**Hand-over after the visit: strawberry start-up**

They grow nothing themselves. They sell a service to strawberry growers, and want the first machines in growers' polytunnels this season, then 25 a year. They need a modular agricultural field robot: a self-propelled, wheeled, battery-driven carrier that runs between table-top rows with lamps or crates on it. Growers' rows differ, so later machines must be built to other widths from mostly the same units.

**Size**
- Driving straight: at most 950 mm wide and 1,700 mm long.
- At most 900 mm high without load.
- At least 230 mm clear under the body between the wheels.
- At most 200 kg without load.

**Work**
- Payload 200 kg, 100 kg on each side, carried on top.
- 1.5 m/s along the row.
- 10 hours on one charge, on 48 V.
- Headlands are short. It has to turn on the spot, and also move sideways into the next row.
- Climb 10° fully laden.
- Ground is rutted. Any one wheel may have to carry 2.5 kN.

**Safety**
- Emergency stop buttons to ISO 13850, within reach from both sides.
- Fully laden and at full speed, it stops within 0.5 m, also when power fails.
- Without power it holds on a 20° slope.

**Service**
- One person changes the batteries in the field and lifts no more than 20 kg at a time.
- A failed wheel unit is swapped on the farm with hand tools.

**Surroundings**
- Outdoors and in tunnels: rain, irrigation spray, fertiliser, mud, summer heat under plastic.

The designer's answer:

**What the ground and the headland ask**

At the brief's limits the laden robot weighs 400 kg, or 0.98 kN a wheel on flat ground. In ruts a stiff frame can rest on two diagonal wheels, 400 × 9.81 / 2 = 1.96 kN each. The 2.5 kN in the brief covers that with some room for bumps, so I leave out springs and let fat pneumatic tyres take the small stones. The tyres, 400 mm across, are rated for 280 kg.

Moving sideways decides the running gear. Skid steering turns on the spot but cannot go sideways, and neither can two steered wheels with two fixed ones. So all four wheels steer through ±180° and all four drive. Each wheel stands exactly under its steering axis, so its weight does not try to turn it.

**Keeping the drive out of the row**

A motor in line with the hub is the simple answer. Motor, brake and encoder are 112 + 32 + 18 = 162 mm long. Outboard of a leg whose outer face is 105 mm from the tyre's middle, they would make the robot 2 × (332.5 + 105 + 162) = 1,199 mm wide. That breaks the 950 limit. I fold the drive instead. The motor lies above the tyre and points inward, and a toothed belt runs down the leg's outer face to a 42:1 planetary gearbox inside the wheel. Belt and cover end 138 mm from the tyre's middle, which makes 941 mm overall at a track of 665.

With equal pulleys, speed would be 3,000 / 42 rpm on a 200 mm radius, or 1.50 m/s, and tyre squash takes a little off that. So the motor's pulley has 32 teeth and the gearbox's 30. That gives 1.60 m/s, which the controller holds to 1.50.

The motor gives 1.6 N m at 3,000 rpm, which is 58 N m at the wheel after the pulleys and about 8 per cent loss. Climbing 10° on soft ground, with a tenth of the weight as rolling drag, takes (681 + 392) N / 4 × 0.2 m = 54 N m.

One leg of 15 mm 6061 plate carries the wheel from outside. The load acts 97.5 mm inboard of the plate's middle, so 2.5 kN bends it by 244 N m. Between hub and gussets the plate is at least 180 mm wide: 244,000 / (180 × 15² / 6) = 36 MPa. At the top, three M8 screws in a 20 mm head would work on a lever of only 10 mm and take 2,500 × 90 / 10 / 3 = 7.5 kN each. To relieve them, two gussets reach 95 mm down the leg.

**Turning a loaded tyre that stands still**

I estimate 105 N m to turn a tyre on the spot under 2.5 kN, still to be tested. A 0.43 N m motor through a 25:1 gearhead and a 22 to 88 spur pair gives 39 N m continuously and 110 N m at peak, at 180°/s. The spur pair sets the gear motor 68.75 mm to one side, which leaves the kingpin hollow for the drive cable.

The kingpin is 42CrMo4 on two taper roller bearings. A peak wheel torque of 169 N m pulls with 844 N at the floor, 554 mm below the lower bearing's shoulder. That is 468 N m on a 40 mm section with an 18.5 mm bore, or 78 MPa before the notch effect; the 36 mm gear seat above it comes out a little higher, at about 86, and the 30 mm neck over that highest, at about 107. I estimate about 200 MPa in the fillets.

The cable's twist is spread over some 250 mm between two glands on the axis, where its cores lie loose in a sleeve. It allows half a turn each way, no more. There is no mechanical stop, so the controller must keep that limit. An inductive sensor and the motor's turn counter tell it where it is.

**A frame that can change width**

A welded frame would be stiff and light, but each row width would need a new one. I clamp 40 × 3 tubes instead. Two side units, each with tubes at 585 and 735 mm height, are joined by four cross tubes. Another width means other cross tubes and longer link cables. Slit collars slide on while the track is set, T-plates hold them on both faces, and tie rods join the two levels. Clamps alone could creep along the side tubes, so an M8 screw pins each tube end in its spine. The cross holes, drilled in a jig, set the wheelbase of 1,100.

With 1,000 N at the middle of one upper tube, held only at pins 950 mm apart, bending is 237 N m on 3,003 mm³, or 79 MPa. The hung battery box adds about 11.

**Energy in two lifts**

Ten hours at a mean draw of 330 W, on firm ground, needs 3.3 kWh. One pack of that size weighs 28 kg and breaks the lifting limit. Two packs of 48 V and 35 Ah would hold 3,360 Wh, or 10.2 hours, but charging stops early so that the packs can take braking current. So I take 40 Ah, 3,840 Wh in all. These packs weigh about 16 kg each, one in a box on each side, and slide out through the outboard door. Each box feeds the two wheel units on its own side through a 125 A contactor, and a link cable puts the packs in parallel. Legs sweep about 221 mm round their steering axes, which leaves 69 mm to the lids.

The stop buttons open both contactors and cut the controllers' torque. Springs then close a 2 N m brake on each drive motor, 79 N m at the wheel. Four wheels give 1,575 N: 3.9 m/s² and 0.29 m from full speed on the level. Sideways the stance is only 665 mm. With the centre of mass 0.8 m up, it must rise 66 mm to tip; 1.5 m/s carries energy for 115 mm, 0.5 m/s for 13. So sideways travel is held to 0.5 m/s.

**How it is made at 25 a year**

That volume pays for no moulds or castings. Blocks are milled from 6061, and plates are laser-cut. Boxes, hoods and steering bodies are 2 mm 5052, cut and folded; the boxes are welded and coated whole. Kingpins and gears are turned steel, hardened where they run. Only the belt covers have a double-curved edge all round, and there a simple vacuum-forming tool is enough. Motors, gearboxes, bearings, shaft seals, wheels, controllers and batteries are bought.

**Assembly and service**

Boxes are welded, fitted and hung on their tubes, then the cross tubes join the two sides. Each steering unit is built on the bench, clamped to the tube ends and pinned. Leg, hub, motor, belt, cover and wheel follow, then shelves, batteries, plugs, lids and hoods. In the field a complete wheel unit comes off, with its leg turned clear, after its two plugs and the six screws in its two spine caps. Two screws on each motor release its brake for towing.

**Against the brief**

- Width 941, length 1,500, height 805: met, driving straight. While the wheels swing round, width grows to about 1,110, so it must leave the row first.
- Clearance: met, 265 mm at the boxes' drain plugs.
- Mass: the parts add up to about 195 kg, only 5 under the limit; to be weighed.
- Payload 200 kg: met at rest, with 90 MPa in the upper tubes, which yield at 240; bumps to be tested. Each upper tube has two tool clamps, on the left one's front half and the right one's rear half, because a stop button stands beside the other half.
- 1.5 m/s: met, to be tested. With 1.60 m/s in the drive, tyre squash may take the rolling radius from 200 down to 188 mm before 1.5 is lost.
- 10 hours: met in energy on firm ground, to be tested. 3,840 Wh / 330 W is 11.6 hours, so the early end of charging may take up to 14 per cent. With the climb's soft-ground drag, 392 N × 1.5 m/s + 95 W = 683 W before losses, or 5.6 hours: missed. More packs would break the 200 kg, so I must ask how soft the rows are.
- Turning on the spot and moving sideways: met, the latter at 0.5 m/s.
- 10° climb: not shown yet, as 54 of 58 N m rests on guessed drag and loss. Torque and grip on wet soil are to be tested; short of torque, it needs stronger motors.
- 2.5 kN on one wheel: met in leg, at 36 of 240 MPa, and tyre, and the hub gearbox is ordered with bearings rated for it. Steering has only 110 against 105 N m, and the frame's clamped joints are twisted when two diagonal wheels carry everything; both to be tested.
- Stop in 0.5 m: 0.29 m plus reaction time if no wheel slides, but under such braking the rear pair carries only about 820 N and would need a grip of 0.96 to hold its 790 N share. With a grip of 0.6 the rear wheels slide and I get 0.33 m; to be tested on wet soil. Down a 10° slope only 1,575 − 681 = 894 N is left, or 0.50 m before reaction time: missed, so the motor brakes must be stronger.
- 20° hold: facing up or down the slope the brakes give 1,575 N against 1,342. But with a grip of 0.6 the uphill pair, under about 870 N, holds only 520. With the other pair's 790 that is 1,310 N: missed until the brakes are changed; grip to be tested. Across the slope, a track of 575 would put the fully laden robot at its tipping limit, atan(287.5 / 800) = 20°. At 665 it tips at atan(332.5 / 800) = 22.6°: met, but thin, and to be tested.
- Stop buttons: one on each box roof, outboard of the tube, because inboard a hand would have to reach across tube and load. A load must leave both free; reach to be tested. The yellow background that ISO 13850 asks for isn't in the model yet.
- Batteries: met, 16 kg a lift.
- Wheel unit swap: hexagon keys and a prop under the frame are enough; turning a dead leg clear of the lower screws is to be tested.
- Other widths: met, with new cross tubes and link cables; the stiffness of wider frames is to be tested.
- First machines this season: open until suppliers give delivery times.
- Weather: seals, glands and hoods are in place; to be tested. Summer heat in the closed boxes, and a finish that stands fertiliser, are still to be worked out. Mud may also pack into the 6 mm between the covers' tops and the tie rods' ends.

**What comes next**

Across a slope only 2.6° are in hand. Before release I size stronger brakes, work out how high a load may sit, and tilt-test it. Climb, stop and hold are tested with the 32-tooth pulleys before delivery.

design.py (build123d, millimetres) builds the pieces and their assembly, and ends with product, the parts list, where each made piece names the folder of its shop programs. Its other words: bodies: what moves as one, the first standing still; joins: how the copies of a body hold; joints: a tree, each at 0 in the pose drawn; couples: gears, screws, belts and cables; rolls: how it runs on the floor; cables: drawn only; order: each copy with the way it comes from, and how far; show: about six seconds of the product at work; along: threaded on before the wire is fixed; carries: the load of its use; yearly: how many are made in a year; spec: the ratings, loads, sizes and flows of such a product; drives: what moves each axis; tools: tool points with their payload. Part 1 of 4:

FILE: design.py
"""II field robot, narrow layout: four steered and driven wheels on a frame of clamped tubes."""

import functools
import math

from build123d import *


# ---- Layout
WHEELBASE, TRACK, HEIGHT = 1100, 665, 805
AXLE_Z = 200
LOW_Z, HIGH_Z = 585, 735  # the two levels of tubes
LEVEL_GAP = HIGH_Z - LOW_Z
SHEET, BEND_R = 2, 2  # all folded covers
PITCH = {3: 0.5, 4: 0.7, 5: 0.8, 6: 1, 8: 1.25, 10: 1.5}  # ISO 261 coarse
CLEAR = {3: 3.4, 4: 4.5, 5: 5.5, 6: 6.6, 8: 9, 10: 11}  # ISO 273 medium
CLINCH_HOLE = {3: 4.2, 4: 5.4, 5: 6.4}  # for self-clinching standoffs and nuts
GLAND_HOLE = {12: 12.3, 16: 16.3, 20: 20.3, 25: 25.3}  # for EN 62444 glands and for sockets with their threads
DOWEL_D, DOWEL_TIGHT, DOWEL_FREE = 6, 5.98, 6.02  # ISO 2338 pin and its two reamed holes
DOWEL_SLOT, DOWEL_SLOT_DEPTH = (1, 6.04), 10  # travel and width where a dowel only stops turning
EDGE = 0.5  # lead-in chamfer

# ---- Frame
TUBE_D, TUBE_WALL = 40, 3
SIDE_TUBE_L, CROSS_TUBE_L, CROSS_X, TUBE_CHAMFER = 974, 620, 405, 1
TUBE_PIN_HOLE = 8.4  # ISO 273 fine, for the M8 screw that pins a side tube in each spine clamp
CLAMP_W, CLAMP_H, CLAMP_T, CLAMP_R, SPINE_CAP_H = 76, 27, 25, 2, 32  # heights from the tube's axis
CLAMP_SPLIT, CLAMP_SCREW_X = 0.5, 28.5  # half the closing gap of a clamp in two halves; screws each side of the tube
COLLAR_PLAY, COLLAR_SLIT, COLLAR_LEAD = 0.2, 2, 1  # a T-joint's clamp is one slit collar: its clearance until it is drawn shut, its slit and its lead-in
TEE_T, TEE_SIDE_X, TEE_CROSS_Y, TEE_WINDOW, TEE_R = 5, 35, 70, 30, 4
TEE_FACE = CLAMP_H + TEE_T
TEE_BOLTS = [(-TEE_SIDE_X, -CLAMP_SCREW_X), (TEE_SIDE_X, -CLAMP_SCREW_X), (-CLAMP_SCREW_X, TEE_CROSS_Y), (CLAMP_SCREW_X, TEE_CROSS_Y)]
TEE_RODS = [(-TEE_SIDE_X, CLAMP_SCREW_X), (TEE_SIDE_X, CLAMP_SCREW_X)]
SPACER_D, SPACER_WALL, SPACER_L, ROD_L = 14, 2.5, LEVEL_GAP - 2 * TEE_FACE, 236
HANGER_X, BACKING_SIZE, BACKING_T, BONDED_SEAL = 220, (40, 90), 3, (8.7, 14, 1)  # backing plate and seals
TIE_Y, TIE_W, TIE_T, TIE_HEAD = 45, 4.8, 1.3, (8, 5.6, 7.9)  # cable ties on the lower cross tubes
IMU_X, TOOL_CLAMP_X = -130, (55, 125)
SENSOR_PLATE_L, IMU_SIZE, IMU_SCREW_X = 84, (54, 40, 26), 34

# ---- Battery box: heights from the lower tube, +y outboard
BOX_X, BOX_FOOT_X, BOX_Y = 255, 202, 114  # inside the shell; half its depth
BOX_TOP, BOX_KINK, BOX_FLOOR = 92, -135, -310
BOX_INSIDE = [(BOX_FOOT_X, BOX_FLOOR), (BOX_X, BOX_KINK), (BOX_X, BOX_TOP), (-BOX_X, BOX_TOP), (-BOX_X, BOX_KINK), (-BOX_FOOT_X, BOX_FLOOR)]
HANGER_H = LEVEL_GAP - BOX_TOP - SHEET
GROMMET_HOLE, STOP_HOLE = 48, 22.3  # 22 mm button to IEC 60947-5-1
STOP_AT = [(-140, 76), (-140, 76)]  # second box, main box: face up on the roof outboard of the tube, where a palm strikes it (ISO 13850)
STOP_D, STOP_THREAD, STOP_RISE, STOP_DEEP, STOP_COLLAR, STOP_HEAD, STOP_NUT, STOP_BLOCK = 22, 13, 39, 47, (29.5, 11), (40, 19), (29, 6), (10, 38)
SWITCH_AT, SWITCH_NOTCH = (0, 56), (3.2, 13)  # a second 22 mm hole: the main box's key switch, the other's charge socket
SWITCH_BEZEL, SWITCH_RIM, SWITCH_FACE, SWITCH_TALL, SWITCH_DRAWN, SWITCH_PANEL, SWITCH_BLOCKS, SWITCH_DEPTH = 30, 9, 19, 42, 45, SHEET, 1, 45
CHARGE_FLANGE, CHARGE_CAP, CHARGE_THREAD, CHARGE_NUT = 30, (28, 22), 16, (28.6, 5)
POWER_AT, BUS_AT, LINK_AT = (-70, 45), (70, 40), (-77, -15)  # sockets: y and z in the +x wall
# Panel sockets: thread in the wall, flange and its height, length behind the flange, the plug's thread and its depth
POWER_SOCKET, BUS_SOCKET = (25, 32, 4, 20, 20, 10), (16, 20, 4, 15, 12, 9)  # the second is M12 to IEC 61076-2-101
POWER_PLUG, BUS_PLUG, LINK_PLUG = (30, 62), (20, 50), (30, 34, 45)  # across the ring and length from the wall; for the angled one, to its elbow and on from there
TOP_PORT_X, TOP_PORT_Y = 130, -62
BREATHER_X = 175  # two breather drains in the floor
FRAME_W, FRAME_PLAY, FRAME_R = 20, 0.2, 8
LOCK_TOP, LOCK_FOOT = (218, 55), (173, -273)
LOCKS = [(-LOCK_TOP[0], LOCK_TOP[1], 180), (*LOCK_TOP, 90), (*LOCK_FOOT, 0), (-LOCK_FOOT[0], LOCK_FOOT[1], -90)]  # x, z, and the way that each cam points when shut
LOCK_HEAD, LOCK_BARREL, LOCK_INSERT, LOCK_NUT, LOCK_PLAY = (25, 4), (19, 16, 16), (16, 13, 7), (22, 3), 0.3  # barrel: thread, flats, length; insert: head, stem, square
CAM_L, CAM_W, CAM_T, CAM_CRANK, CAM_RAMP, CAM_STOP = 30, 16, 2, 10.2, 3, 1.5
LID_PLAY, LID_DEPTH, LID_NOTCH = 1, 16, 1
SEAL_T, SEAL_GAP, SEAL_W, SEAL_LAP = 6, 4, 10, 1  # soft EPDM sponge, squeezed by a third at 15 kPa: 65 N a lock; it laps over the shell's edge
LID_Y = BOX_Y + SEAL_GAP + SHEET
DRAIN_Z, DRAIN_X, DRAIN_Y, DRAIN_HOLE, DRAIN_STEP = -288, 151, 106, 14, (60, 50)
GUIDE_W, GUIDE_H, GUIDE_FLARE = 146, 18, (11, 20)  # the drain plate's ends stand up beside the battery, and flare toward the outboard door
BACKSTOP_W, BACKSTOP_PLAY, BACKSTOP_RELIEF = 100, 0.5, 3  # the middle of its inboard edge stands up behind the battery
STRAP_X, STRAP_W, STRAP_T, STRAP_SLOT = 90, 25, 1.5, (28, 5)
BATTERY_SIZE, BATTERY_LEAD = (300, 186, 194), (45, 145)
SHELF_Z, SHELF_X, SHELF_Y, SHELF_FLANGE_X, SHELF_TAB_Y, SHELF_LIP = -74, 230, 102, 200, 88, 16
SHELF_SCREWS = [(x, y) for x in (-221, 221) for y in (-72, 72)]
BRACKET_W, BRACKET_H = 44, 28
LEAD_HOLE, LEAD_HOLE_X = 12, -190
# Units on the shelf: centre, size, and one of the two fixing holes from the centre
UNITS = {"block": ((0, -64), (100, 52, 55), (57, 0)), "fuse": ((-40, 42), (30, 76, 33), (0, 45)),
         "contactor": ((25, 48), (60, 86, 45), (37, 0)), "computer": ((140, 45), (110, 100, 40), (62, 0)),
         "router": ((-122, 0), (100, 66, 30), (57, 0)), "converter": ((-120, 76), (90, 40, 28), (52, 0)),
         "chopper": ((-122, -76), (80, 36, 25), (47, 0))}
EAR_T, PLUG_H, BOARD_PLUG_H = 3, 8, 8.5
BOARD_AT, BOARD_SIZE, BOARD_T, BOARD_LIFT, BOARD_HOLE = (135, -60), (100, 70), 1.6, 8, 3.2
BOARD_SCREWS = [(x, y) for x in (-45, 45) for y in (-30, 30)]
BOARD_PLUGS = {"supply": (-32, 28), "router": (-18, 28), "stop": (-4, 28), "computer": (13, 28), "bus right": (31, 28),
               "sense": (-31, -28), "coil": (-12, -28), "bus left": (24, -28), "link": (43, -3)}

# ---- Steering module: +x away from the robot's middle
HOOD_BACK, HOOD_NOSE, HOOD_Y, HOOD_H, HOOD_LEAN = -66, 88, 110, 248, 4
HOOD_LIP, HOOD_HEEL, HOOD_TOE, SEAM = 27, 45, 8, 0.2
BODY_Z, BODY_Y, BODY_NOSE, BODY_H, BODY_LAP, NECK_HOLE = 555, 107, 100, 247, 30, 94
HOOD_SCREWS = [(-42, 752), (69, 610)]  # x and z, on both sides
RIVET_HOLE, RIVET_HEAD, RIVET_L, RIVET_THREAD = 6, (9, 1), 10, 4.5  # M4 rivet nut, whose head sets the hood's gap
MODULE_POWER_AT, MODULE_BUS_AT = (-78, 660), (88, 655)  # y and z in the back wall
SPINE_X, SPINE_W, SPINE_SHOULDER, SPINE_NECK, SPINE_WINDOW = -62.5, 106, 94, 120, (78, 36)
SPINE_PAD_W, SPINE_PAD_Z, SPINE_PAD_PLAY = 17, (602, 672), 1  # two pads reach through the red wall and seat on the carrier, metal to metal
BODY_SCREW, BODY_THREAD = (30, 690), 13  # y and z of the two screws that hold the red body to the spine
SPINE_SCREW_Y, SPINE_SCREW_Z, SPINE_DOWEL_Z, CAP_THREAD = 44, (613, 662), 638, 21
CARRIER_Z, CARRIER_HALF, CARRIER_R, CARRIER_DECK, CARRIER_H = 573, 60, 10, 34, 100
BOSS_R, WEB_T, WEB_Y, WEB_R, PAD_X, PAD_Y = 35, 24, 54, 9, 33, 101
GEAR_ROOM_D, GEAR_ROOM_H, HUB_ROOM_D, HUB_ROOM_H, THROAT_D, PINION_FLOOR = 116, 24, 56, 33, 49, 2.5
HOUSING_HALF, HOUSING_T, NECK_D, NECK_H, SPIGOT_H, SHOULDER_D, HOUSING_SCREW = 59, 8, 92, 29, 3, 62, 47
# Taper roller bearings to ISO 355: bore, outside, width, cone, cup, roller, rollers, cup angle, roller lean, apex, apex to roller
LOWER_BEARING = (40, 68, 19, 19, 14.5, 6.6, 22, 13.86, 12.36, -114.3, 126.2)
UPPER_BEARING = (30, 55, 17, 17, 13, 5.9, 19, 16, 14.06, -76.8, 87.4)
LOWER_SEAL, UPPER_SEAL, SLEEVE_L = (50, 68, 8), (35, 55, 7), 13  # DIN 3760: shaft, outside, width; the upper one runs on a hardened sleeve
FLANGE_Z, FLANGE_D, FLANGE_T, FLANGE_PCD, PILOT_D, PILOT_H, KINGPIN_BORE = 530, 90, 12, 64, 40, 20, 18.5
KINGPIN_GLAND = (20, 10)  # the thread M20 x 1.5 for the drive cable's gland, whose nut stands clear below the leg head, and its depth
# Heights on the kingpin, from its flange's underside
LOWER_SEAT, GEAR_SEAT, GEAR_SEAT_END, UPPER_SEAT, KINGPIN_TOP = 24, 48, 77, 117, 162
THREAD_START = UPPER_SEAT + UPPER_BEARING[2] + SLEEVE_L
SEAT_FILLET, FREE_FILLET = 1, 2  # at shoulders that carry a ring, and at the others
GEAR_BORE, GEAR_FLOAT, CLIP_GROOVE, RELIEF, TAB_SLOT = 36, 0.2, (34, 1.85), (27.6, 3), (5, 2)  # DIN 471 groove, DIN 76 relief
K6, M6, G6, P7 = 0.01, 0.02, 0.02, 0.04  # over size on the two bearing seats, under size on sliding seats and on the bores of bearing cups
SPIGOT_D = GEAR_ROOM_D - 0.1
MODULE, GEAR_TEETH, PINION_TEETH, BACKLASH = 1.25, 88, 22, 0.06
GEAR_CENTRES = MODULE * (GEAR_TEETH + PINION_TEETH) / 2
GEAR_FACE, GEAR_L, GEAR_HUB_D, GEAR_HOLES = 16, 22, 52, (6, 76, 18)  # holes: count, circle, size
PINION_Z, PINION_FACE, PINION_L, PINION_HUB_D, PINION_BORE = 577, 18, 26, 22, 12
GEAR_KEY, PINION_KEY, PULLEY_KEY = (10, 8, 20, 5), (4, 4, 20, 2.5), (5, 5, 20, 3)  # DIN 6885: width, height, length, depth in the shaft
GEAR_KEYWAY, PINION_KEYWAY = 21.3, 7.8  # DIN 6885, from the axis
GEARHEAD_RATIO, GEARHEAD_PILOT, GEARHEAD_PCD, GEARHEAD_FLANGE, STEER_MOTOR_D, STEER_STACK = 25, 40, 70, (62, 7), 56, (58, 66, 22)
TARGET_D, TARGET_REACH, TARGET_T = 44, 37, 2
KEY_SIDE = Rot(0, 0, 90)  # the kingpin's keyseat and tab slot face +y
HOME_X, HOME_GAP, HOME_RISE, HOME_WEB_X, HOME_NOSE_X, HOME_Y, HOME_SCREW = -30, 1.5, 43, -42, 17, 18, (-54, 11)
MOUNT_T, MOUNT_Y, MOUNT_FOOT_Y, MOUNT_TOP, MOUNT_SCREW = 3, 66, 50, 740, (43, 600)
CONTROLLER_Z, CONTROLLER_SIZE, CONTROLLER_SCREWS = 692, (125, 85, 25), [(y, z) for y in (-57, 57) for z in (-35, 35)]

# ---- Drive module: seen from outboard, origin on the axle in the tyre's middle plane, +z outboard
LEG_Z, LEG_T, LEG_TOP = 90, 15, FLANGE_Z - AXLE_Z
LEG_FOOT_R, LEG_WAIST, LEG_HEEL_X, LEG_TOE_X, LEG_KNEE_Y = 84, (-41, 175), -59, 174, 222
LEG_WAIST_R, LEG_KNEE_R, LEG_CORNER_R = 153, 97, 9
COVER_H, COVER_WALL, COVER_DRAFT, COVER_R, COVER_PLAY = 48, 2, 3, 10, 3.8
COVER_TAPE, COVER_SHOULDER, COVER_HOLE = (10, 5), (5, 6), 6.6  # the cover floats on foam and shoulder screws, free to grow and shrink
BELT_PITCH, BELT_TEETH, BELT_W, PULLEY_TEETH, BELT_LEAN = 5, 152, 15, (30, 32), 24  # HTD 5M; pulleys: hub, motor
BELT_CENTRES = BELT_PITCH * (BELT_TEETH - sum(PULLEY_TEETH) / 2) / 2
MOTOR_AT = (BELT_CENTRES * math.sin(math.radians(BELT_LEAN)), BELT_CENTRES * math.cos(math.radians(BELT_LEAN)))
MOTOR_SIDE, MOTOR_L, MOTOR_PILOT, MOTOR_SCREW, TENSION = 86, 112, 73, 34.8, 6  # NEMA 34 face
BRAKE_SIZE, ENCODER_SIZE, MOTOR_ELBOW, MOTOR_PLUG = (76, 32), (56, 18), (24, 22), (26, 52)  # across and long; the M23 socket's elbow: out from the encoder, and on to its mouth
MOTOR_SWIVEL = 13  # the socket is turned down toward the cable
DRIVE_SHAFT_D, DRIVE_SHAFT_L, PULLEY_Z, PULLEY_KEY_Z = 14, 42, 14, 26
HUB_RATIO, HUB_D, HUB_L, HUB_PILOT, HUB_PCD, HUB_OUT_PCD, HUB_OUT_PILOT = 42, 110, 100, 80, 108, 68, 40
HEAD_T, HEAD_X, HEAD_REACH, HEAD_R, HEAD_SCREW_X, HEAD_DOWEL_X = 20, 50, 50, 10, (-36, 0, 36), (-18, 18)
GUSSET_X, GUSSET_T, GUSSET_L, GUSSET_H, GUSSET_TIP = 43, 12, 135, 95, 18
GUSSET_WINDOW, GUSSET_R = [(27, -70), (97, -25), (27, -25)], 7
GUSSET_SCREW_DOWN, GUSSET_SCREW_IN = (22, 70), (38, 124)
ADAPTER_D, ADAPTER_T, ADAPTER_SINK, RIM_BORE, RIM_BOSS, WHEEL_PCD = 126, 18, (14, 9), 50, 12, 100  # behind the rim
RIM_SEAT_R, RIM_LIP_R, RIM_WELL_R, RIM_Z, RIM_T, DISC_T = 101.5, 114, 88, 68, 2.5, 3  # 8 inch bead seat
VALVE_AT, VALVE_SIZE = (94, -42), (9, 30)  # radius and height on the rim's inboard slope
DISC_Z = LEG_Z - HUB_L - ADAPTER_T
TYRE_Z, LUGS, LUG_H, LUG_W, LUG_SWEEP, CARCASS = 77.5, 20, 13, 20, 16, 6  # lugs a side; sweep in degrees
LUG_STATIONS = [(0, (AXLE_Z - 0.15, -5), (183, -5)), (0.6, (197, 40), (180, 38)), (0.9, (190, 70), (171, 60)), (1, (163, TYRE_Z), (158, 69))]  # share of the sweep, top, root

UP = (Align.CENTER, Align.CENTER, Align.MIN)
DOWN = (Align.CENTER, Align.CENTER, Align.MAX)


# ---- Geometry that several pieces share
def at(point, way=(0, 0, 1), x_dir=None):
    """A place whose z points along way."""
    return Plane(origin=point, z_dir=way, x_dir=x_dir).location


def ring(across, count, start=0):
    """Points evenly spaced on a circle."""
    return [(across / 2 * math.cos(a), across / 2 * math.sin(a)) for a in (math.radians(start + 360 * k / count) for k in range(count))]


def square(half):
    return [(x, y) for x in (-half, half) for y in (-half, half)]


def mirrored(half):
    """An outline from its +x half, listed upward."""
    return [*half, *[(-x, y) for x, y in half[::-1]]]


def shifted(points, by, closed=True):
    """The corners of a polyline whose sides are moved to their right."""
    corners, out = [Vector(p) for p in points], []
    for k, corner in enumerate(corners):
        before = corner - corners[k - 1] if closed or k else corners[1] - corner
        after = corners[(k + 1) % len(corners)] - corner if closed or k < len(corners) - 1 else before
        a, b = (v.normalized().cross(Vector(0, 0, 1)) for v in (before, after))
        moved = corner + (a + b) * (by / (1 + a.dot(b)))
        out.append((moved.X, moved.Y))
    return out


def rounded(points, radii=0):
    """A face from corner points, with one radius or a radius for each corner."""
    radii = list(radii) if isinstance(radii, (list, tuple)) else [radii] * len(points)
    area = sum(a[0] * b[1] - b[0] * a[1] for a, b in zip(points, [*points[1:], points[0]]))
    with BuildSketch() as face:
        Polygon(*(points if area > 0 else points[::-1]), align=None)
        for point, radius in zip(points, radii):
            if radius:
                fillet(face.vertices().sort_by_distance(point)[0], radius)
    return face.sketch


def bent_section(points, t=SHEET):
    """The section of a folded strip whose metal lies to the right of points."""
    left = [(Vector(b) - Vector(a)).cross(Vector(c) - Vector(b)).Z > 0 for a, b, c in zip(points, points[1:], points[2:])]
    near = [0, *[BEND_R + (0 if turn else t) for turn in left], 0]
    far = [0, *[BEND_R + (t if turn else 0) for turn in left], 0]
    return rounded([*points, *shifted(points, t, closed=False)[::-1]], near + far[::-1])


def fold(start, end, inward, outline):
    """A square flange on the edge start to end of a sheet's inner face; outline: along the edge, and out from the bend."""
    along, inward = (Vector(end) - Vector(start)).normalized(), Vector(inward)
    outward = along.cross(inward)
    length = (Vector(end) - Vector(start)).length
    with BuildPart() as flange:
        with BuildSketch(Plane(start, x_dir=along, z_dir=outward)):
            Rectangle(length, SHEET, align=(Align.MIN, Align.MAX))
        revolve(axis=Axis(Vector(start) + inward * BEND_R, -along), revolution_arc=90)
        with BuildSketch(Plane(Vector(start) + (inward + outward) * BEND_R, x_dir=along, z_dir=outward)):
            add(outline)
        extrude(amount=SHEET)
    return flange.part


def lathe(profile):
    """A solid of revolution about z from (radius, z) corners."""
    with BuildPart() as solid:
        with BuildSketch(Plane.XZ):
            add(rounded(profile))
        revolve(axis=Axis.Z)
    return solid.part


def drill_depth(d, thread):
    return thread + 3 * PITCH[d]


@functools.cache
def tapped(d, thread):
    """A blind tapped hole, down from z = 0, with its drilled run-out and point."""
    core, depth = (d - PITCH[d]) / 2, drill_depth(d, thread)
    return lathe([(0, 0), (d / 2, 0), (d / 2, -thread), (core, -thread), (core, -depth), (0, -depth - core * math.tan(math.radians(20)))])


@functools.cache
def bored(d, depth, lead=EDGE):
    """A bore with a lead-in, down from z = 0."""
    return lathe([(0, 0), (d / 2 + lead, 0), (d / 2, -lead), (d / 2, -depth), (0, -depth)])


def keyway(key, shaft_d, z):
    """The round-ended seat of a parallel key, on the +x side of a shaft."""
    width, _, length, depth = key
    with BuildPart() as seat:
        with BuildSketch(Plane.YZ.offset(shaft_d / 2 - depth)):
            with Locations((0, z)):
                SlotOverall(length, width, rotation=90)
        extrude(amount=depth + 1)
    return seat.part


def dowel_slot(depth):
    """An oblong hole along x, down from z = 0."""
    with BuildPart() as slot:
        with BuildSketch():
            SlotCenterToCenter(*DOWEL_SLOT)
        extrude(amount=-depth)
    return slot.part


def teeth(count):
    """An involute spur gear of 20 degrees, with a tooth on +x."""
    pitch_r, pressure = MODULE * count / 2, math.radians(20)
    base_r, tip_r, root_r = pitch_r * math.cos(pressure), pitch_r + MODULE, pitch_r - 1.25 * MODULE
    involute = lambda angle: math.tan(angle) - angle
    half = lambda r: (math.pi * MODULE / 2 - BACKLASH) / (2 * pitch_r) + involute(pressure) - involute(math.acos(min(base_r / r, 1)))
    polar = lambda r, angle: (r * math.cos(angle), r * math.sin(angle))
    foot_r, step, edges = max(base_r, root_r), 2 * math.pi / count, []
    for middle in (k * step for k in range(count)):
        for side in (-1, 1):
            edges.append(Edge.make_three_point_arc(*[polar(r, middle + side * half(r)) for r in (foot_r, (foot_r + tip_r) / 2, tip_r)]))
            if foot_r > root_r:
                edges.append(Edge.make_line(*[polar(r, middle + side * half(foot_r)) for r in (root_r, foot_r)]))
        edges.append(Edge.make_three_point_arc(*[polar(tip_r, middle + side * half(tip_r)) for side in (-1, 0, 1)]))
        edges.append(Edge.make_three_point_arc(*[polar(root_r, middle + a) for a in (half(foot_r), step / 2, step - half(foot_r))]))
    return Face(Wire.combine(edges)[0])


# ---- Frame
def tube(d, wall, length):
    with BuildPart() as part:
        with BuildSketch():
            Circle(d / 2)
            Circle(d / 2 - wall, mode=Mode.SUBTRACT)
        extrude(amount=length / 2, both=True)
    return part.part


TUBE_PINS = [s * (WHEELBASE / 2 + SPINE_X - CLAMP_T / 2) for s in (-1, 1)]


def frame_tube(length):
    with BuildPart() as part:
        add(tube(TUBE_D, TUBE_WALL, length))
        chamfer(part.edges().filter_by(GeomType.CIRCLE).group_by(SortBy.RADIUS)[-1], TUBE_CHAMFER)
    return part.part


def make_side_tube():
    with BuildPart() as part:
        add(frame_tube(SIDE_TUBE_L))
        with Locations(*[at((0, 0, z), (1, 0, 0)) for z in TUBE_PINS]):
            Hole(TUBE_PIN_HOLE / 2)
    return part.part


def make_cross_tube():
    return frame_tube(CROSS_TUBE_L)


def make_rod_spacer():
    return tube(SPACER_D, SPACER_WALL, SPACER_L)


def cap_outline(high):
    with BuildSketch() as outline:
        add(rounded(mirrored([(CLAMP_W / 2, CLAMP_SPLIT), (CLAMP_W / 2, high)]), [0, CLAMP_R, CLAMP_R, 0]))
        Circle(TUBE_D / 2, mode=Mode.SUBTRACT)
    return outline.sketch


CLAMP_HOLES, SPINE_CAP_SCREWS = (-CLAMP_SCREW_X, CLAMP_SCREW_X), (-CLAMP_SCREW_X, 0, CLAMP_SCREW_X)


def clamp(high, holes=CLAMP_HOLES):
    """Half a clamp, which goes onto its tube from the side; the gap to the other half takes up the tube's tolerance."""
    with BuildPart() as part:
        extrude(cap_outline(high), amount=CLAMP_T / 2, both=True)
        with Locations(*[at((x, high, 0), (0, 1, 0)) for x in holes]):
            Hole(CLEAR[8] / 2)
    return part.part


def make_clamp_half():
    return clamp(CLAMP_H)


def make_box_hanger():
    return clamp(HANGER_H)


def make_spine_cap():
    return clamp(SPINE_CAP_H, SPINE_CAP_SCREWS)


def collar_outline():
    with BuildSketch() as outline:
        RectangleRounded(CLAMP_W, 2 * CLAMP_H, CLAMP_R)
    return outline.sketch


def make_tube_clamp():
    """It slides on over the tube's chamfered end, and guides the tube while the track is set."""
    with BuildPart() as part:
        extrude(collar_outline(), amount=CLAMP_T / 2, both=True)
        with Locations(*[at((0, 0, s * CLAMP_T / 2), (0, 0, s)) for s in (-1, 1)]):
            add(bored(TUBE_D + COLLAR_PLAY, CLAMP_T, COLLAR_LEAD), mode=Mode.SUBTRACT)
        Box(CLAMP_W / 2, COLLAR_SLIT, CLAMP_T, align=(Align.MIN, Align.CENTER, Align.CENTER), mode=Mode.SUBTRACT)
        with Locations(*[at((x, CLAMP_H, 0), (0, 1, 0)) for x in CLAMP_HOLES]):
            Hole(CLEAR[8] / 2)
    return part.part


def make_t_plate():
    bar_x, half = TEE_SIDE_X + CLAMP_T / 2, CLAMP_W / 2
    with BuildPart() as part:
        with BuildSketch():
            add(rounded(mirrored([(bar_x, -half), (bar_x, half), (half, TEE_CROSS_Y - CLAMP_T / 2), (half, TEE_CROSS_Y + CLAMP_T / 2)]), TEE_R))
            with Locations((0, TEE_WINDOW / 2)):
                SlotOverall(2 * TEE_WINDOW, TEE_WINDOW, rotation=90, mode=Mode.SUBTRACT)
            with Locations(*TEE_BOLTS, *TEE_RODS):
                Circle(CLEAR[8] / 2, mode=Mode.SUBTRACT)
        extrude(amount=TEE_T / 2, both=True)
    return part.part


def clamp_plate(length, width):
    with BuildSketch() as outline:
        RectangleRounded(length, width, TEE_R)
        with Locations((0, -CLAMP_SCREW_X), (0, CLAMP_SCREW_X)):
            Circle(CLEAR[8] / 2, mode=Mode.SUBTRACT)
    return outline.sketch


def make_backing_plate():
    with BuildPart() as part:
        extrude(clamp_plate(*BACKING_SIZE), amount=BACKING_T)
    return part.part


def make_sensor_plate():
    with BuildPart() as part:
        extrude(clamp_plate(SENSOR_PLATE_L, CLAMP_W), amount=TEE_T)
        with Locations((-IMU_SCREW_X, 0), (IMU_SCREW_X, 0)):
            Hole(4 / 2)  # M4
    return part.part


# ---- Battery box
def wall_port(end, y, z):
    """The place of a fitting on the outside of an end wall."""
    return at((end * (BOX_X + SHEET), y, z), (end, 0, 0), (0, 0, 1))


TUBE_PORTS = [wall_port(end, 0, 0) for end in (-1, 1)]
POWER_PORTS = [wall_port(end, end * POWER_AT[0], POWER_AT[1]) for end in (-1, 1)]
BUS_PORTS = [wall_port(end, end * BUS_AT[0], BUS_AT[1]) for end in (-1, 1)]
LINK_PORTS = [wall_port(end, *LINK_AT) for end in (-1, 1)]
STOP_PORTS, SWITCH_PORT = [Pos(x, y, BOX_TOP + SHEET) * Rot(0, 0, 90) for x, y in STOP_AT], wall_port(1, *SWITCH_AT)
FLOOR_PORTS = [at((x, 0, BOX_FLOOR - SHEET), (0, 0, -1)) for x in (-BREATHER_X, BREATHER_X)]
TOP_PORTS = [Pos(x, TOP_PORT_Y, BOX_TOP + SHEET) for x in (-TOP_PORT_X, TOP_PORT_X)]
HANGER_SCREWS = [(x, y) for x in (-HANGER_X, HANGER_X) for y in (-CLAMP_SCREW_X, CLAMP_SCREW_X)]


def upper_half(stop_port, top_ports):
    holes = [(TUBE_PORTS, GROMMET_HOLE), (POWER_PORTS + LINK_PORTS, GLAND_HOLE[POWER_SOCKET[0]]), (BUS_PORTS + top_ports, GLAND_HOLE[BUS_SOCKET[0]]),
             ([stop_port, SWITCH_PORT], STOP_HOLE), ([Pos(x, y, BOX_TOP + SHEET) for x, y in HANGER_SCREWS], CLEAR[8])]
    with BuildPart() as part:
        extrude(Plane.XZ * bent_section(BOX_INSIDE[1:5]), amount=BOX_Y, both=True)
        for places, d in holes:
            with Locations(*places):
                Hole(d / 2, depth=2 * SHEET)
        with Locations(SWITCH_PORT):
            Box(*SWITCH_NOTCH, 2 * SHEET, align=(Align.CENTER, Align.MIN, Align.MAX), mode=Mode.SUBTRACT)
    return part.part


def make_box_upper_half():
    """The main box's, with holes for the aerial and the inertial unit's socket."""
    return upper_half(STOP_PORTS[1], TOP_PORTS)


def make_second_box_upper_half():
    return upper_half(STOP_PORTS[0], [])


def make_box_lower_half():
    with BuildPart() as part:
        extrude(Plane.XZ * bent_section(BOX_INSIDE[4:] + BOX_INSIDE[:2]), amount=BOX_Y, both=True)
        with Locations(*FLOOR_PORTS):
            Hole(GLAND_HOLE[12] / 2)
    return part.part


LOCK_PLACES = [Pos(x, z) * Rot(0, 0, turn) for x, z, turn in LOCKS]


def lock_section(play=0.0):
    """A lock's barrel: round, with two flats that keep it from turning."""
    across, flats, _ = LOCK_BARREL
    with BuildSketch() as section:
        Circle((across + play) / 2)
        Rectangle(2 * across, flats + play, mode=Mode.INTERSECT)
    return section.sketch


def make_door_frame():
    with BuildPart() as part:
        with BuildSketch():
            add(rounded(shifted(BOX_INSIDE, -FRAME_PLAY), BEND_R))
            add(rounded(shifted(BOX_INSIDE, -FRAME_W), FRAME_R), mode=Mode.SUBTRACT)
        extrude(amount=-SHEET)
    return part.part


def make_lid():
    corners = shifted(BOX_INSIDE, SHEET + LID_PLAY - BEND_R)
    with BuildPart() as part:
        with BuildSketch():
            add(rounded(corners))
            with Locations(*LOCK_PLACES):
                add(lock_section(LOCK_PLAY), mode=Mode.SUBTRACT)
        extrude(amount=-SHEET)
        for a, b in zip(corners, corners[1:] + corners[:1]):
            a, b = Vector(*a, -SHEET), Vector(*b, -SHEET)
            notch, length = (b - a).normalized() * LID_NOTCH, (b - a).length - 2 * LID_NOTCH
            rim = LID_DEPTH - SHEET - BEND_R
            add(fold(b - notch, a + notch, (0, 0, -1), rounded([(0, 0), (length, 0), (length, rim), (0, rim)], [0, 0, 2, 2])))
    return part.part


def make_lid_seal():
    with BuildPart() as part:
        with BuildSketch():
            add(rounded(shifted(BOX_INSIDE, SEAL_LAP), BEND_R + SEAL_LAP))
            add(rounded(shifted(BOX_INSIDE, SEAL_LAP - SEAL_W), 4), mode=Mode.SUBTRACT)
        extrude(amount=-SEAL_T)
    return part.part


def make_drain_plate():
    leg, guide_x, back = BOX_FLOOR - DRAIN_Z, DRAIN_X + BEND_R, BEND_R - BATTERY_SIZE[1] / 2 - BACKSTOP_PLAY
    guide_end = GUIDE_W / 2 + BACKSTOP_RELIEF
    with BuildPart() as part:
        extrude(Plane.YZ * bent_section([(-DRAIN_Y, leg), (-DRAIN_Y, 0), (DRAIN_Y, 0), (DRAIN_Y, leg)]), amount=DRAIN_X, both=True)
        with Locations((0, back, 0)):
            Box(BACKSTOP_W + 2 * BACKSTOP_RELIEF, DRAIN_Y, -2 * leg, align=(Align.CENTER, Align.MAX, Align.CENTER), mode=Mode.SUBTRACT)
        add(fold((-BACKSTOP_W / 2, back, 0), (BACKSTOP_W / 2, back, 0), (0, 0, 1), rounded([(0, 0), (BACKSTOP_W, 0), (BACKSTOP_W, GUIDE_H), (0, GUIDE_H)], [0, 0, 6, 6])))
        guide = fold((DRAIN_X, -GUIDE_W / 2, 0), (DRAIN_X, GUIDE_W / 2, 0), (0, 0, 1), rounded([(0, 0), (GUIDE_W, 0), (GUIDE_W, GUIDE_H), (0, GUIDE_H)], [0, 0, 0, 6]))
        mouth = Plane.XY.offset(2 * BEND_R) * bent_section([(guide_x, 0), (guide_x, guide_end), (guide_x + GUIDE_FLARE[0], guide_end + GUIDE_FLARE[1])])
        flare = extrude(mouth, amount=GUIDE_H - BEND_R, dir=(0, 0, 1), mode=Mode.PRIVATE)
        add([guide, flare, guide.mirror(Plane.YZ), flare.mirror(Plane.YZ)])
        with BuildSketch():
            with GridLocations(*DRAIN_STEP, 5, 3):
                Circle(DRAIN_HOLE / 2)
            with GridLocations(2 * STRAP_X, BATTERY_SIZE[1] + STRAP_SLOT[1], 2, 2):
                RectangleRounded(*STRAP_SLOT, 1)
        extrude(amount=-SHEET, mode=Mode.SUBTRACT)
    return part.part


def make_shelf_bracket():
    with BuildPart() as part:
        extrude(Plane.XZ * bent_section([(-BRACKET_W, 0), (0, 0), (0, -BRACKET_H)]), amount=SHELF_TAB_Y, both=True)
        with Locations(*[(x - BOX_X, y) for x, y in SHELF_SCREWS if x > 0]):
            Hole(CLINCH_HOLE[5] / 2)
    return part.part


def unit_screws(*names):
    return [(x + s * dx, y + s * dy) for (x, y), _, (dx, dy) in map(UNITS.get, names) for s in (-1, 1)]


LEAD_HOLES = [(LEAD_HOLE_X, y) for y in (-BATTERY_LEAD[0], BATTERY_LEAD[0])]
STANDOFFS = [(BOARD_AT[0] + x, BOARD_AT[1] + y) for x, y in BOARD_SCREWS]


def make_shelf():
    with BuildPart() as part:
        extrude(Plane.YZ * bent_section([(-SHELF_Y, -SHELF_LIP), (-SHELF_Y, 0), (SHELF_Y, 0), (SHELF_Y, -SHELF_LIP)]), amount=SHELF_FLANGE_X, both=True)
        with BuildSketch():
            RectangleRounded(2 * SHELF_X, 2 * SHELF_TAB_Y, TEE_R)
        extrude(amount=-SHEET)
        for places, d in ((SHELF_SCREWS, CLEAR[5] + 1), (LEAD_HOLES, LEAD_HOLE), (unit_screws(*UNITS), CLINCH_HOLE[4]), (STANDOFFS, CLINCH_HOLE[3])):
            with Locations(*places):
                Hole(d / 2)
    return part.part


def make_power_board():
    with BuildPart() as part:
        with BuildSketch():
            Rectangle(*BOARD_SIZE)
            with Locations(*BOARD_SCREWS):
                Circle(BOARD_HOLE / 2, mode=Mode.SUBTRACT)
        extrude(amount=BOARD_T)
    return part.part


# ---- Steering module
def back_port(y, z):
    """The place of a fitting on the outside of the red back wall."""
    return at((SPINE_X, y, z), (-1, 0, 0), (0, 0, 1))


SPINE_SCREWS = [(y, z) for y in (-SPINE_SCREW_Y, SPINE_SCREW_Y) for z in SPINE_SCREW_Z]
SPINE_DOWELS = [(y, SPINE_DOWEL_Z) for y in (-SPINE_SCREW_Y, SPINE_SCREW_Y)]
SPINE_CAP_HOLES = [((x, y, 0), (0, way, 0)) for y, way in ((CLAMP_SPLIT, -1), (LEVEL_GAP - CLAMP_SPLIT, 1)) for x in (-CLAMP_SCREW_X, CLAMP_SCREW_X)]
SPINE_PIN_HOLES = [((0, y, 0), (0, way, 0)) for y, way in ((TUBE_D / 2, -1), (LEVEL_GAP - TUBE_D / 2, 1))]
SPINE_PAD_H, SPINE_PIN_THREAD = -CARRIER_HALF - SPINE_X, (LEVEL_GAP - TUBE_D - SPINE_WINDOW[0]) / 2
SPINE_PADS = [(s * (SPINE_W - SPINE_PAD_W) / 2, sum(SPINE_PAD_Z) / 2) for s in (-1, 1)]
SPINE_PAD_L = SPINE_PAD_Z[1] - SPINE_PAD_Z[0]
BODY_SCREWS = [(s * BODY_SCREW[0], BODY_SCREW[1]) for s in (-1, 1)]
GEARHEAD_SCREWS = [(x, y + GEAR_CENTRES) for x, y in ring(GEARHEAD_PCD, 4, 45)]
HOME_SCREWS = [(HOME_SCREW[0], y) for y in (-HOME_SCREW[1], HOME_SCREW[1])]
MOUNT_SCREWS = [(y, MOUNT_SCREW[1]) for y in (-MOUNT_SCREW[0], MOUNT_SCREW[0])]
UPPER_CUP = FLANGE_Z + UPPER_SEAT - CARRIER_Z  # its shoulder, above the carrier's underside
LOWER_CUP = FLANGE_Z + LOWER_SEAT + LOWER_BEARING[2] - CARRIER_Z
HOUSING_THREAD, MOUNT_THREAD, HOME_THREAD, SPINE_DOWEL_DEPTH = 15, 11, 10, 10


def make_hood():
    """A cover that sheds water and drains below. The two seams under its top take a bead of sealant after coating, which is left out"""
    lean, inset = math.radians(HOOD_LEAN), SHEET + BEND_R
    inward, down = Vector(-math.cos(lean), 0, -math.sin(lean)), Vector(math.sin(lean), 0, -math.cos(lean))
    profile = [(HOOD_BACK, -HOOD_LIP), (HOOD_BACK, 0), (HOOD_NOSE, 0), (HOOD_NOSE + HOOD_H * math.tan(lean), -HOOD_H)]
    run = inset * math.tan(math.radians(90 - HOOD_LEAN) / 2)  # from the nose to where its bend ends
    start = Vector(HOOD_NOSE, 0, 0) + down * run + inward * SHEET
    length = HOOD_H / math.cos(lean) - run
    flat = lambda x, z: ((Vector(x, 0, z) - start).dot(down), (Vector(x, 0, z) - start).dot(inward) - BEND_R)
    under = -SHEET - SEAM
    cheek = [(0, 0), (length, 0), (length, HOOD_TOE), flat(HOOD_BACK, -HOOD_HEEL), flat(HOOD_BACK, under), flat(HOOD_NOSE - 2 * inset, under)]
    with BuildPart() as part:
        extrude(Plane.XZ * bent_section(profile), amount=HOOD_Y - inset, both=True)
        with Locations((HOOD_BACK + inset + SHEET, 0, 0)):  # the top laps over both cheeks
            Box(HOOD_NOSE - HOOD_BACK - 2 * (inset + SHEET), 2 * HOOD_Y, SHEET, align=(Align.MIN, Align.CENTER, Align.MAX))
        edge = start + Vector(0, HOOD_Y - inset, 0)
        side = fold(edge, edge + down * length, inward, rounded(cheek, [0, 0, 3, 3, 0, 0]))
        add([side, side.mirror(Plane.XZ)])
        with Locations(*[at((x, 0, z - HEIGHT), (0, 1, 0)) for x, z in HOOD_SCREWS]):
            Hole(CLEAR[5] / 2)
    return part.part


def make_steering_body():
    inset, wall_x = SHEET + BEND_R, SPINE_X + SHEET
    reach, foot = BODY_NOSE - wall_x - BEND_R, SHEET + BEND_R
    height = BODY_H - foot
    cheek = [(0, 0), (height, 0), (height, 10), (height - BODY_LAP + 10, 16), (BODY_LAP, reach), (SEAM - BEND_R, reach), (SEAM - BEND_R, 2 * inset)]
    with BuildPart() as part:
        extrude(Plane.XZ * bent_section([(BODY_NOSE, 0), (SPINE_X, 0), (SPINE_X, BODY_H)]), amount=BODY_Y - inset, both=True)
        with Locations((SPINE_X + inset + SHEET, 0, 0)):  # the floor laps under both cheeks
            Box(BODY_NOSE - SPINE_X - inset - SHEET, 2 * BODY_Y, SHEET, align=(Align.MIN, Align.CENTER, Align.MIN))
        side = fold((wall_x, BODY_Y - inset, foot), (wall_x, BODY_Y - inset, BODY_H), (1, 0, 0), rounded(cheek, [0, 0, 3, 0, 3, 0, 0]))
        add([side, side.mirror(Plane.XZ)])
        Cylinder(NECK_HOLE / 2, SHEET, align=UP, mode=Mode.SUBTRACT)
        with BuildSketch(Plane.YZ.offset(SPINE_X)):
            with Locations(*[(y, z - BODY_Z) for y, z in SPINE_PADS]):
                RectangleRounded(SPINE_PAD_W + 2 * SPINE_PAD_PLAY, SPINE_PAD_L + 2 * SPINE_PAD_PLAY, SPINE_PAD_PLAY)
        extrude(amount=SHEET, mode=Mode.SUBTRACT)
        for places, d in ((BODY_SCREWS, CLEAR[5] + 0.5), ([MODULE_POWER_AT], GLAND_HOLE[POWER_SOCKET[0]]), ([MODULE_BUS_AT], GLAND_HOLE[BUS_SOCKET[0]])):
            with Locations(*[back_port(y, z - BODY_Z) for y, z in places]):
                Hole(d / 2, depth=2 * SHEET)
        with Locations(*[at((x, 0, z - BODY_Z), (0, 1, 0)) for x, z in HOOD_SCREWS]):
            Hole(RIVET_HOLE / 2)
    return part.part


def spine_outline():
    half = [(SPINE_W / 2, CLAMP_SPLIT), (SPINE_W / 2, SPINE_SHOULDER), (CLAMP_W / 2, SPINE_NECK), (CLAMP_W / 2, LEVEL_GAP - CLAMP_SPLIT)]
    with BuildSketch() as outline:
        add(rounded(mirrored(half), [6, 12, 12, 0, 0, 12, 12, 6]))
        with Locations((0, 0), (0, LEVEL_GAP)):
            Circle(TUBE_D / 2, mode=Mode.SUBTRACT)
        with Locations((0, LEVEL_GAP / 2)):
            SlotOverall(*SPINE_WINDOW, rotation=90, mode=Mode.SUBTRACT)
    return outline.sketch


def make_spine():
    with BuildPart() as part:
        extrude(spine_outline(), amount=CLAMP_T / 2, both=True)
        with Locations(*[(y, z - LOW_Z, -CLAMP_T / 2) for y, z in SPINE_PADS]):
            Box(SPINE_PAD_W, SPINE_PAD_L, SPINE_PAD_H, align=DOWN)
        with Locations(*[(y, z - LOW_Z) for y, z in SPINE_SCREWS]):
            Hole(CLEAR[8] / 2)
        with Locations(*[(y, z - LOW_Z) for y, z in SPINE_DOWELS]):
            Hole(DOWEL_FREE / 2)
        with Locations((SPINE_SCREW_Y, SPINE_DOWEL_Z - LOW_Z, DOWEL_SLOT_DEPTH - CLAMP_T / 2)):
            add(dowel_slot(DOWEL_SLOT_DEPTH + SPINE_PAD_H), mode=Mode.SUBTRACT)
        with Locations(*[at(*hole) for hole in SPINE_CAP_HOLES]):
            add(tapped(8, CAP_THREAD), mode=Mode.SUBTRACT)
        with Locations(*[at((y, z - LOW_Z, -CLAMP_T / 2), (0, 0, -1)) for y, z in BODY_SCREWS]):
            add(tapped(5, BODY_THREAD), mode=Mode.SUBTRACT)
        with Locations(at((0, LEVEL_GAP / 2, 0), (0, 1, 0))):
            Hole(8 / 2)  # M8, from each tube seat into the window
    return part.part


def carrier_outline():
    half = [(CARRIER_HALF, -CARRIER_HALF), (CARRIER_HALF, CARRIER_HALF), (PAD_X, CARRIER_HALF), (PAD_X, PAD_Y)]
    return rounded(mirrored(half), [CARRIER_R, CARRIER_R, WEB_R, 6, 6, WEB_R, 4, 4])


def carrier_tower():
    web_x = WEB_T - CARRIER_HALF
    half = [(0, -BOSS_R), (web_x, -BOSS_R), (web_x, -WEB_Y), (-CARRIER_HALF, -WEB_Y)]
    with BuildSketch() as outline:
        add(rounded([*half, *[(x, -y) for x, y in half[::-1]]], [0, WEB_R, 2, 0, 0, 2, WEB_R, 0]))
        Circle(BOSS_R)
    return outline.sketch


def make_steering_carrier():
    with BuildPart() as part:
        extrude(carrier_outline(), amount=CARRIER_DECK)
        extrude(carrier_tower(), amount=CARRIER_H)
        with Locations(Rot(180, 0, 0)):
            add([bored(GEAR_ROOM_D, GEAR_ROOM_H), bored(HUB_ROOM_D, HUB_ROOM_H)], mode=Mode.SUBTRACT)
            with Locations(*square(HOUSING_SCREW)):
                add(tapped(6, HOUSING_THREAD), mode=Mode.SUBTRACT)
        with Locations((0, 0, CARRIER_H)):
            Hole(THROAT_D / 2)
            add(bored(UPPER_BEARING[1] - P7, CARRIER_H - UPPER_CUP), mode=Mode.SUBTRACT)
            with Locations(*HOME_SCREWS):
                add(tapped(4, HOME_THREAD), mode=Mode.SUBTRACT)
        with Locations((0, 0, CARRIER_DECK)):
            with Locations((0, GEAR_CENTRES)):
                add(bored(GEARHEAD_PILOT, CARRIER_DECK - PINION_FLOOR), mode=Mode.SUBTRACT)
            with Locations(*GEARHEAD_SCREWS[:2]):
                add(tapped(5, MOUNT_THREAD), mode=Mode.SUBTRACT)
            with Locations(*GEARHEAD_SCREWS[2:]):
                Cylinder(5 / 2, CARRIER_DECK - GEAR_ROOM_H, align=DOWN, mode=Mode.SUBTRACT)  # M5
        with Locations(*[at((-CARRIER_HALF, y, z - CARRIER_Z), (-1, 0, 0)) for y, z in SPINE_SCREWS]):
            Hole(8 / 2, depth=WEB_T + 1)  # M8
        with Locations(*[at((-CARRIER_HALF, y, z - CARRIER_Z), (-1, 0, 0)) for y, z in SPINE_DOWELS]):
            Hole(DOWEL_TIGHT / 2, depth=WEB_T + 1)
        with Locations(*[at((CARRIER_HALF, y, z - CARRIER_Z), (1, 0, 0)) for y, z in MOUNT_SCREWS]):
            add(tapped(5, MOUNT_THREAD), mode=Mode.SUBTRACT)
    return part.part


def make_bearing_housing():
    with BuildPart() as part:
        with BuildSketch():
            RectangleRounded(2 * HOUSING_HALF, 2 * HOUSING_HALF, CARRIER_R)
        extrude(amount=-HOUSING_T)
        Cylinder(NECK_D / 2, NECK_H, align=DOWN)
        Cylinder(SPIGOT_D / 2, SPIGOT_H, align=UP)
        Hole(SHOULDER_D / 2)
        with Locations(at((0, 0, -NECK_H), (0, 0, -1))):
            add(bored(LOWER_BEARING[1] - P7, NECK_H + LOWER_CUP, 1), mode=Mode.SUBTRACT)
        with Locations(*square(HOUSING_SCREW)):
            Hole(CLEAR[6] / 2)
    return part.part


def kingpin_profile():
    """The outside, from the spigot up to the thread M30 x 1.5: radius, height, and the fillet at that corner.
    The wheel's peak pull of 844 N bends it by 468 N m: 78 MPa at the lower bearing's shoulder and 86 at the gear's, about 200 in their fillets."""
    pilot, flange, seal, lower = (PILOT_D - G6) / 2, FLANGE_D / 2, LOWER_SEAL[0] / 2, (LOWER_BEARING[0] + M6) / 2
    gear, upper, thread = (GEAR_BORE - G6) / 2, (UPPER_BEARING[0] + K6) / 2, UPPER_BEARING[0] / 2
    return [(pilot - 1, -PILOT_H, 0), (pilot, 1 - PILOT_H, 0), (pilot, 0, 0), (flange - EDGE, 0, 0), (flange, EDGE, 0), (flange, FLANGE_T - EDGE, 0), (flange - EDGE, FLANGE_T, 0),
            (seal, FLANGE_T, FREE_FILLET), (seal, LOWER_SEAT - 2, 0), (seal - 0.7, LOWER_SEAT, 0), (lower, LOWER_SEAT, SEAT_FILLET), (lower, GEAR_SEAT - 1, 0), (lower - 0.3, GEAR_SEAT, 0),
            (gear, GEAR_SEAT, SEAT_FILLET), (gear, GEAR_SEAT_END - 1, 0), (gear - EDGE, GEAR_SEAT_END, 0), (upper, GEAR_SEAT_END, FREE_FILLET), (upper, THREAD_START - RELIEF[1], 0),
            (thread, THREAD_START, 0), (thread, KINGPIN_TOP - 1, 0), (thread - 1, KINGPIN_TOP, 0)]


KINGPIN_GROOVES = [(CLIP_GROOVE[0], GEAR_SEAT + GEAR_L + GEAR_FLOAT, CLIP_GROOVE[1]), (RELIEF[0], THREAD_START - RELIEF[1], RELIEF[1])]  # root, start, width
FLANGE_SCREWS, FLANGE_DOWELS = ring(FLANGE_PCD, 6, 30), ring(FLANGE_PCD, 2)


def make_kingpin():
    bore, gland, gland_end = KINGPIN_BORE / 2, KINGPIN_GLAND[0] / 2, KINGPIN_GLAND[1] - PILOT_H
    corners = [*kingpin_profile(), (bore + EDGE, KINGPIN_TOP, 0), (bore, KINGPIN_TOP - EDGE, 0), (bore, gland_end, 0), (gland, gland_end, 0), (gland, -PILOT_H, 0)]
    with BuildPart() as part:
        with BuildSketch(Plane.XZ):
            add(rounded([corner[:2] for corner in corners], [corner[2] for corner in corners]))
            for root, start, width in KINGPIN_GROOVES:
                with Locations((root / 2, start)):
                    Rectangle(5, width, align=(Align.MIN, Align.MIN), mode=Mode.SUBTRACT)
        revolve(axis=Axis.Z)
        with Locations(*FLANGE_SCREWS):
            Hole(8 / 2)  # M8
        with Locations(FLANGE_DOWELS[0]):
            Hole(DOWEL_TIGHT / 2)
        with Locations(KEY_SIDE):
            add(keyway(GEAR_KEY, GEAR_BORE, GEAR_SEAT + GEAR_L / 2), mode=Mode.SUBTRACT)
            add(keyway((TAB_SLOT[0], 0, 2 * (KINGPIN_TOP - THREAD_START) + TAB_SLOT[0], TAB_SLOT[1]), UPPER_BEARING[0], KINGPIN_TOP), mode=Mode.SUBTRACT)
    return part.part


def spur_gear(count, face, hub_d, length, bore, key, keyway_to, lead=EDGE):
    with BuildPart() as part:
        extrude(teeth(count), amount=face, dir=(0, 0, 1))
        Cylinder(hub_d / 2, length, align=UP)
        with Locations(Pos(0, 0, length), Rot(180, 0, 0)):
            add(bored(bore, length, lead), mode=Mode.SUBTRACT)
        Box(keyway_to, key[0], length, align=(Align.MIN, Align.CENTER, Align.MIN), mode=Mode.SUBTRACT)
    return part.part


def make_steering_gear():
    with BuildPart() as part:
        add(spur_gear(GEAR_TEETH, GEAR_FACE, GEAR_HUB_D, GEAR_L, GEAR_BORE, GEAR_KEY, GEAR_KEYWAY, SEAT_FILLET))
        with Locations(*ring(GEAR_HOLES[1], GEAR_HOLES[0], 30)):
            Hole(GEAR_HOLES[2] / 2)
    return part.part


PINION_SCREW_Z = (PINION_FACE + PINION_L) / 2


def make_steering_pinion():
    with BuildPart() as part:
        add(spur_gear(PINION_TEETH, PINION_FACE, PINION_HUB_D, PINION_L, PINION_BORE, PINION_KEY, PINION_KEYWAY))
        with Locations(at((0, 0, PINION_SCREW_Z), (0, 1, 0))):
            Cylinder(4 / 2, PINION_HUB_D, align=UP, mode=Mode.SUBTRACT)  # M4
    return part.part


def make_homing_target():
    """A half disc whose edge passes the sensor at straight ahead and gives the exact zero; the steering motor's turn counter tells which way it lies."""
    with BuildPart() as part:
        with BuildSketch():
            Circle(TARGET_REACH)
            Rectangle(TARGET_REACH, 2 * TARGET_REACH, align=(Align.MIN, Align.CENTER), mode=Mode.SUBTRACT)
            fillet(vertices().group_by(Axis.X)[-1], 2)
            Circle(TARGET_D / 2)
            Circle(UPPER_BEARING[0] / 2 + 0.15, mode=Mode.SUBTRACT)
            with Locations((UPPER_BEARING[0] / 2 - TAB_SLOT[1] + 0.3, 0)):
                Rectangle(4, TAB_SLOT[0] - 0.3, align=(Align.MIN, Align.CENTER))
        extrude(amount=TARGET_T)
    return part.part

def make_sensor_bracket():
    """It carries the homing sensor, and the gland that holds the drive cable's fixed end on the steering axis."""
    with BuildPart() as part:
        extrude(Plane.XZ * bent_section([(HOME_NOSE_X, HOME_RISE), (HOME_WEB_X, HOME_RISE), (HOME_WEB_X, 0), (1 - CARRIER_HALF, 0)]), amount=HOME_Y, both=True)
        with Locations((HOME_X, 0)):
            Hole(GLAND_HOLE[12] / 2)
        Hole(GLAND_HOLE[KINGPIN_GLAND[0]] / 2)
        with Locations(*HOME_SCREWS):
            Hole(CLEAR[4] / 2)
    return part.part


def make_controller_plate():
    foot, shoulder = CARRIER_Z + 4 - CONTROLLER_Z, -CONTROLLER_SIZE[1] / 2 - 6
    with BuildPart() as part:
        with BuildSketch():
            add(rounded(mirrored([(MOUNT_FOOT_Y, foot), (MOUNT_FOOT_Y + 3, MOUNT_SCREW[1] - CONTROLLER_Z), (MOUNT_Y, shoulder), (MOUNT_Y, MOUNT_TOP - CONTROLLER_Z)]), TEE_R))
            with Locations(*[(y, z - CONTROLLER_Z) for y, z in MOUNT_SCREWS]):
                Circle(CLEAR[5] / 2, mode=Mode.SUBTRACT)
            with Locations(*CONTROLLER_SCREWS):
                Circle(CLINCH_HOLE[4] / 2, mode=Mode.SUBTRACT)
        extrude(amount=MOUNT_T)
    return part.part


# ---- Drive module
def leg_corners():
    """The leg's corners, from where its knee side leaves the round foot to where its waist side meets it."""
    def touch(x, y, way):
        angle = math.atan2(y, x) + way * math.acos(LEG_FOOT_R / math.hypot(x, y))
        return LEG_FOOT_R * math.cos(angle), LEG_FOOT_R * math.sin(angle)
    knee = (LEG_TOE_X, LEG_KNEE_Y)
    return [touch(*knee, -1), knee, (LEG_TOE_X, LEG_TOP), (LEG_HEEL_X, LEG_TOP), LEG_WAIST, touch(*LEG_WAIST, 1)]


def leg_outline(grow=0.0, side=1):
    corners = [(side * x, y) for x, y in shifted(leg_corners(), grow, closed=False)]
    with BuildSketch() as outline:
        add(rounded(corners, [0, LEG_KNEE_R + grow, LEG_CORNER_R + grow, LEG_CORNER_R + grow, LEG_WAIST_R - grow, 0]))
        Circle(LEG_FOOT_R + grow)
    return outline.sketch


def cover_screws(side=1):
    """Four holes in the leg's edge: point and outward direction."""
    corners, holes = [Vector(p) for p in leg_corners()], []
    for k, share in ((0, 0.2), (1, 0.4), (3, 0.45), (4, 0.75)):
        run = corners[k + 1] - corners[k]
        point, out = corners[k] + run * share, run.normalized().cross(Vector(0, 0, 1))
        holes.append((Vector(side * point.X, point.Y), Vector(side * out.X, out.Y)))
    return holes


def cover_skin(height):
    """How far the cover's outside lies beyond the leg's edge, at a height above its rim."""
    return COVER_PLAY + COVER_WALL - height * math.tan(math.radians(COVER_DRAFT))


BELT_ANGLE = 90 - BELT_LEAN
HUB_SCREWS = ring(HUB_PCD, 6, BELT_ANGLE)
MOTOR_SCREWS = [(MOTOR_AT[0] + x, MOTOR_AT[1] + y) for x, y in square(MOTOR_SCREW)]
HEAD_Y = LEG_TOP - HEAD_T / 2
LEG_HEAD_SCREWS, LEG_DOWELS = [(x, HEAD_Y) for x in HEAD_SCREW_X], [(x, HEAD_Y) for x in HEAD_DOWEL_X]
LEG_GUSSET_SCREWS = [(x, LEG_TOP - HEAD_T - down) for x in (-GUSSET_X, GUSSET_X) for down in GUSSET_SCREW_DOWN]
HEAD_GUSSET_SCREWS = [(x, inward - LEG_Z) for x in (-GUSSET_X, GUSSET_X) for inward in GUSSET_SCREW_IN]
COVER_THREAD, HEAD_THREAD, HEAD_DOWEL_DEPTH, GUSSET_THREAD = 10, 22, 12, 17


def make_leg_plate():
    with BuildPart() as part:
        with BuildSketch():
            add(leg_outline())
            with Locations(MOTOR_AT):
                SlotCenterToCenter(TENSION, MOTOR_PILOT + 0.5, rotation=BELT_ANGLE, mode=Mode.SUBTRACT)
            with Locations(*MOTOR_SCREWS):
                SlotCenterToCenter(TENSION, CLEAR[6], rotation=BELT_ANGLE, mode=Mode.SUBTRACT)
        extrude(amount=LEG_T / 2, both=True)
        for places, d in (([(0, 0)], HUB_PILOT), (HUB_SCREWS + LEG_HEAD_SCREWS, CLEAR[8]), (LEG_GUSSET_SCREWS, CLEAR[6]), (LEG_DOWELS[:1], DOWEL_FREE)):
            with Locations(*places):
                Hole(d / 2)
        with Locations((*LEG_DOWELS[1], LEG_T / 2)):
            add(dowel_slot(LEG_T), mode=Mode.SUBTRACT)
        with Locations(*[at(point, out) for point, out in cover_screws()]):
            add(tapped(4, COVER_THREAD), mode=Mode.SUBTRACT)
    return part.part


def head_outline():
    return rounded(mirrored([(HEAD_X, -LEG_Z), (HEAD_X, HEAD_REACH)]), [0, HEAD_R, HEAD_R, 0])


def make_leg_head():
    with BuildPart() as part:
        extrude(head_outline(), amount=-HEAD_T)
        add(bored(PILOT_D, HEAD_T), mode=Mode.SUBTRACT)
        for places, d in ((FLANGE_SCREWS, CLEAR[8]), (FLANGE_DOWELS, DOWEL_FREE), (HEAD_GUSSET_SCREWS, CLEAR[6])):
            with Locations(*places):
                Hole(d / 2)
        with Locations(*FLANGE_DOWELS):
            add(dowel_slot(DOWEL_SLOT_DEPTH), mode=Mode.SUBTRACT)
        with Locations(*[at((x, -LEG_Z, -HEAD_T / 2), (0, -1, 0)) for x in HEAD_SCREW_X]):
            add(tapped(8, HEAD_THREAD), mode=Mode.SUBTRACT)
        with Locations(*[at((x, -LEG_Z, -HEAD_T / 2), (0, -1, 0)) for x in HEAD_DOWEL_X]):
            Hole(DOWEL_TIGHT / 2, depth=HEAD_DOWEL_DEPTH + 2)
    return part.part


GUSSET_HOLES = [*[((0, -down, 0), (-1, 0, 0)) for down in GUSSET_SCREW_DOWN], *[((inward, 0, 0), (0, 1, 0)) for inward in GUSSET_SCREW_IN]]


def gusset_outline():
    with BuildSketch() as outline:
        add(rounded([(0, 0), (0, -GUSSET_H), (GUSSET_TIP, -GUSSET_H), (GUSSET_L, -GUSSET_TIP - 4), (GUSSET_L, 0)], [0, 0, GUSSET_R, GUSSET_R, 0]))
        add(rounded(GUSSET_WINDOW, GUSSET_R), mode=Mode.SUBTRACT)
    return outline.sketch
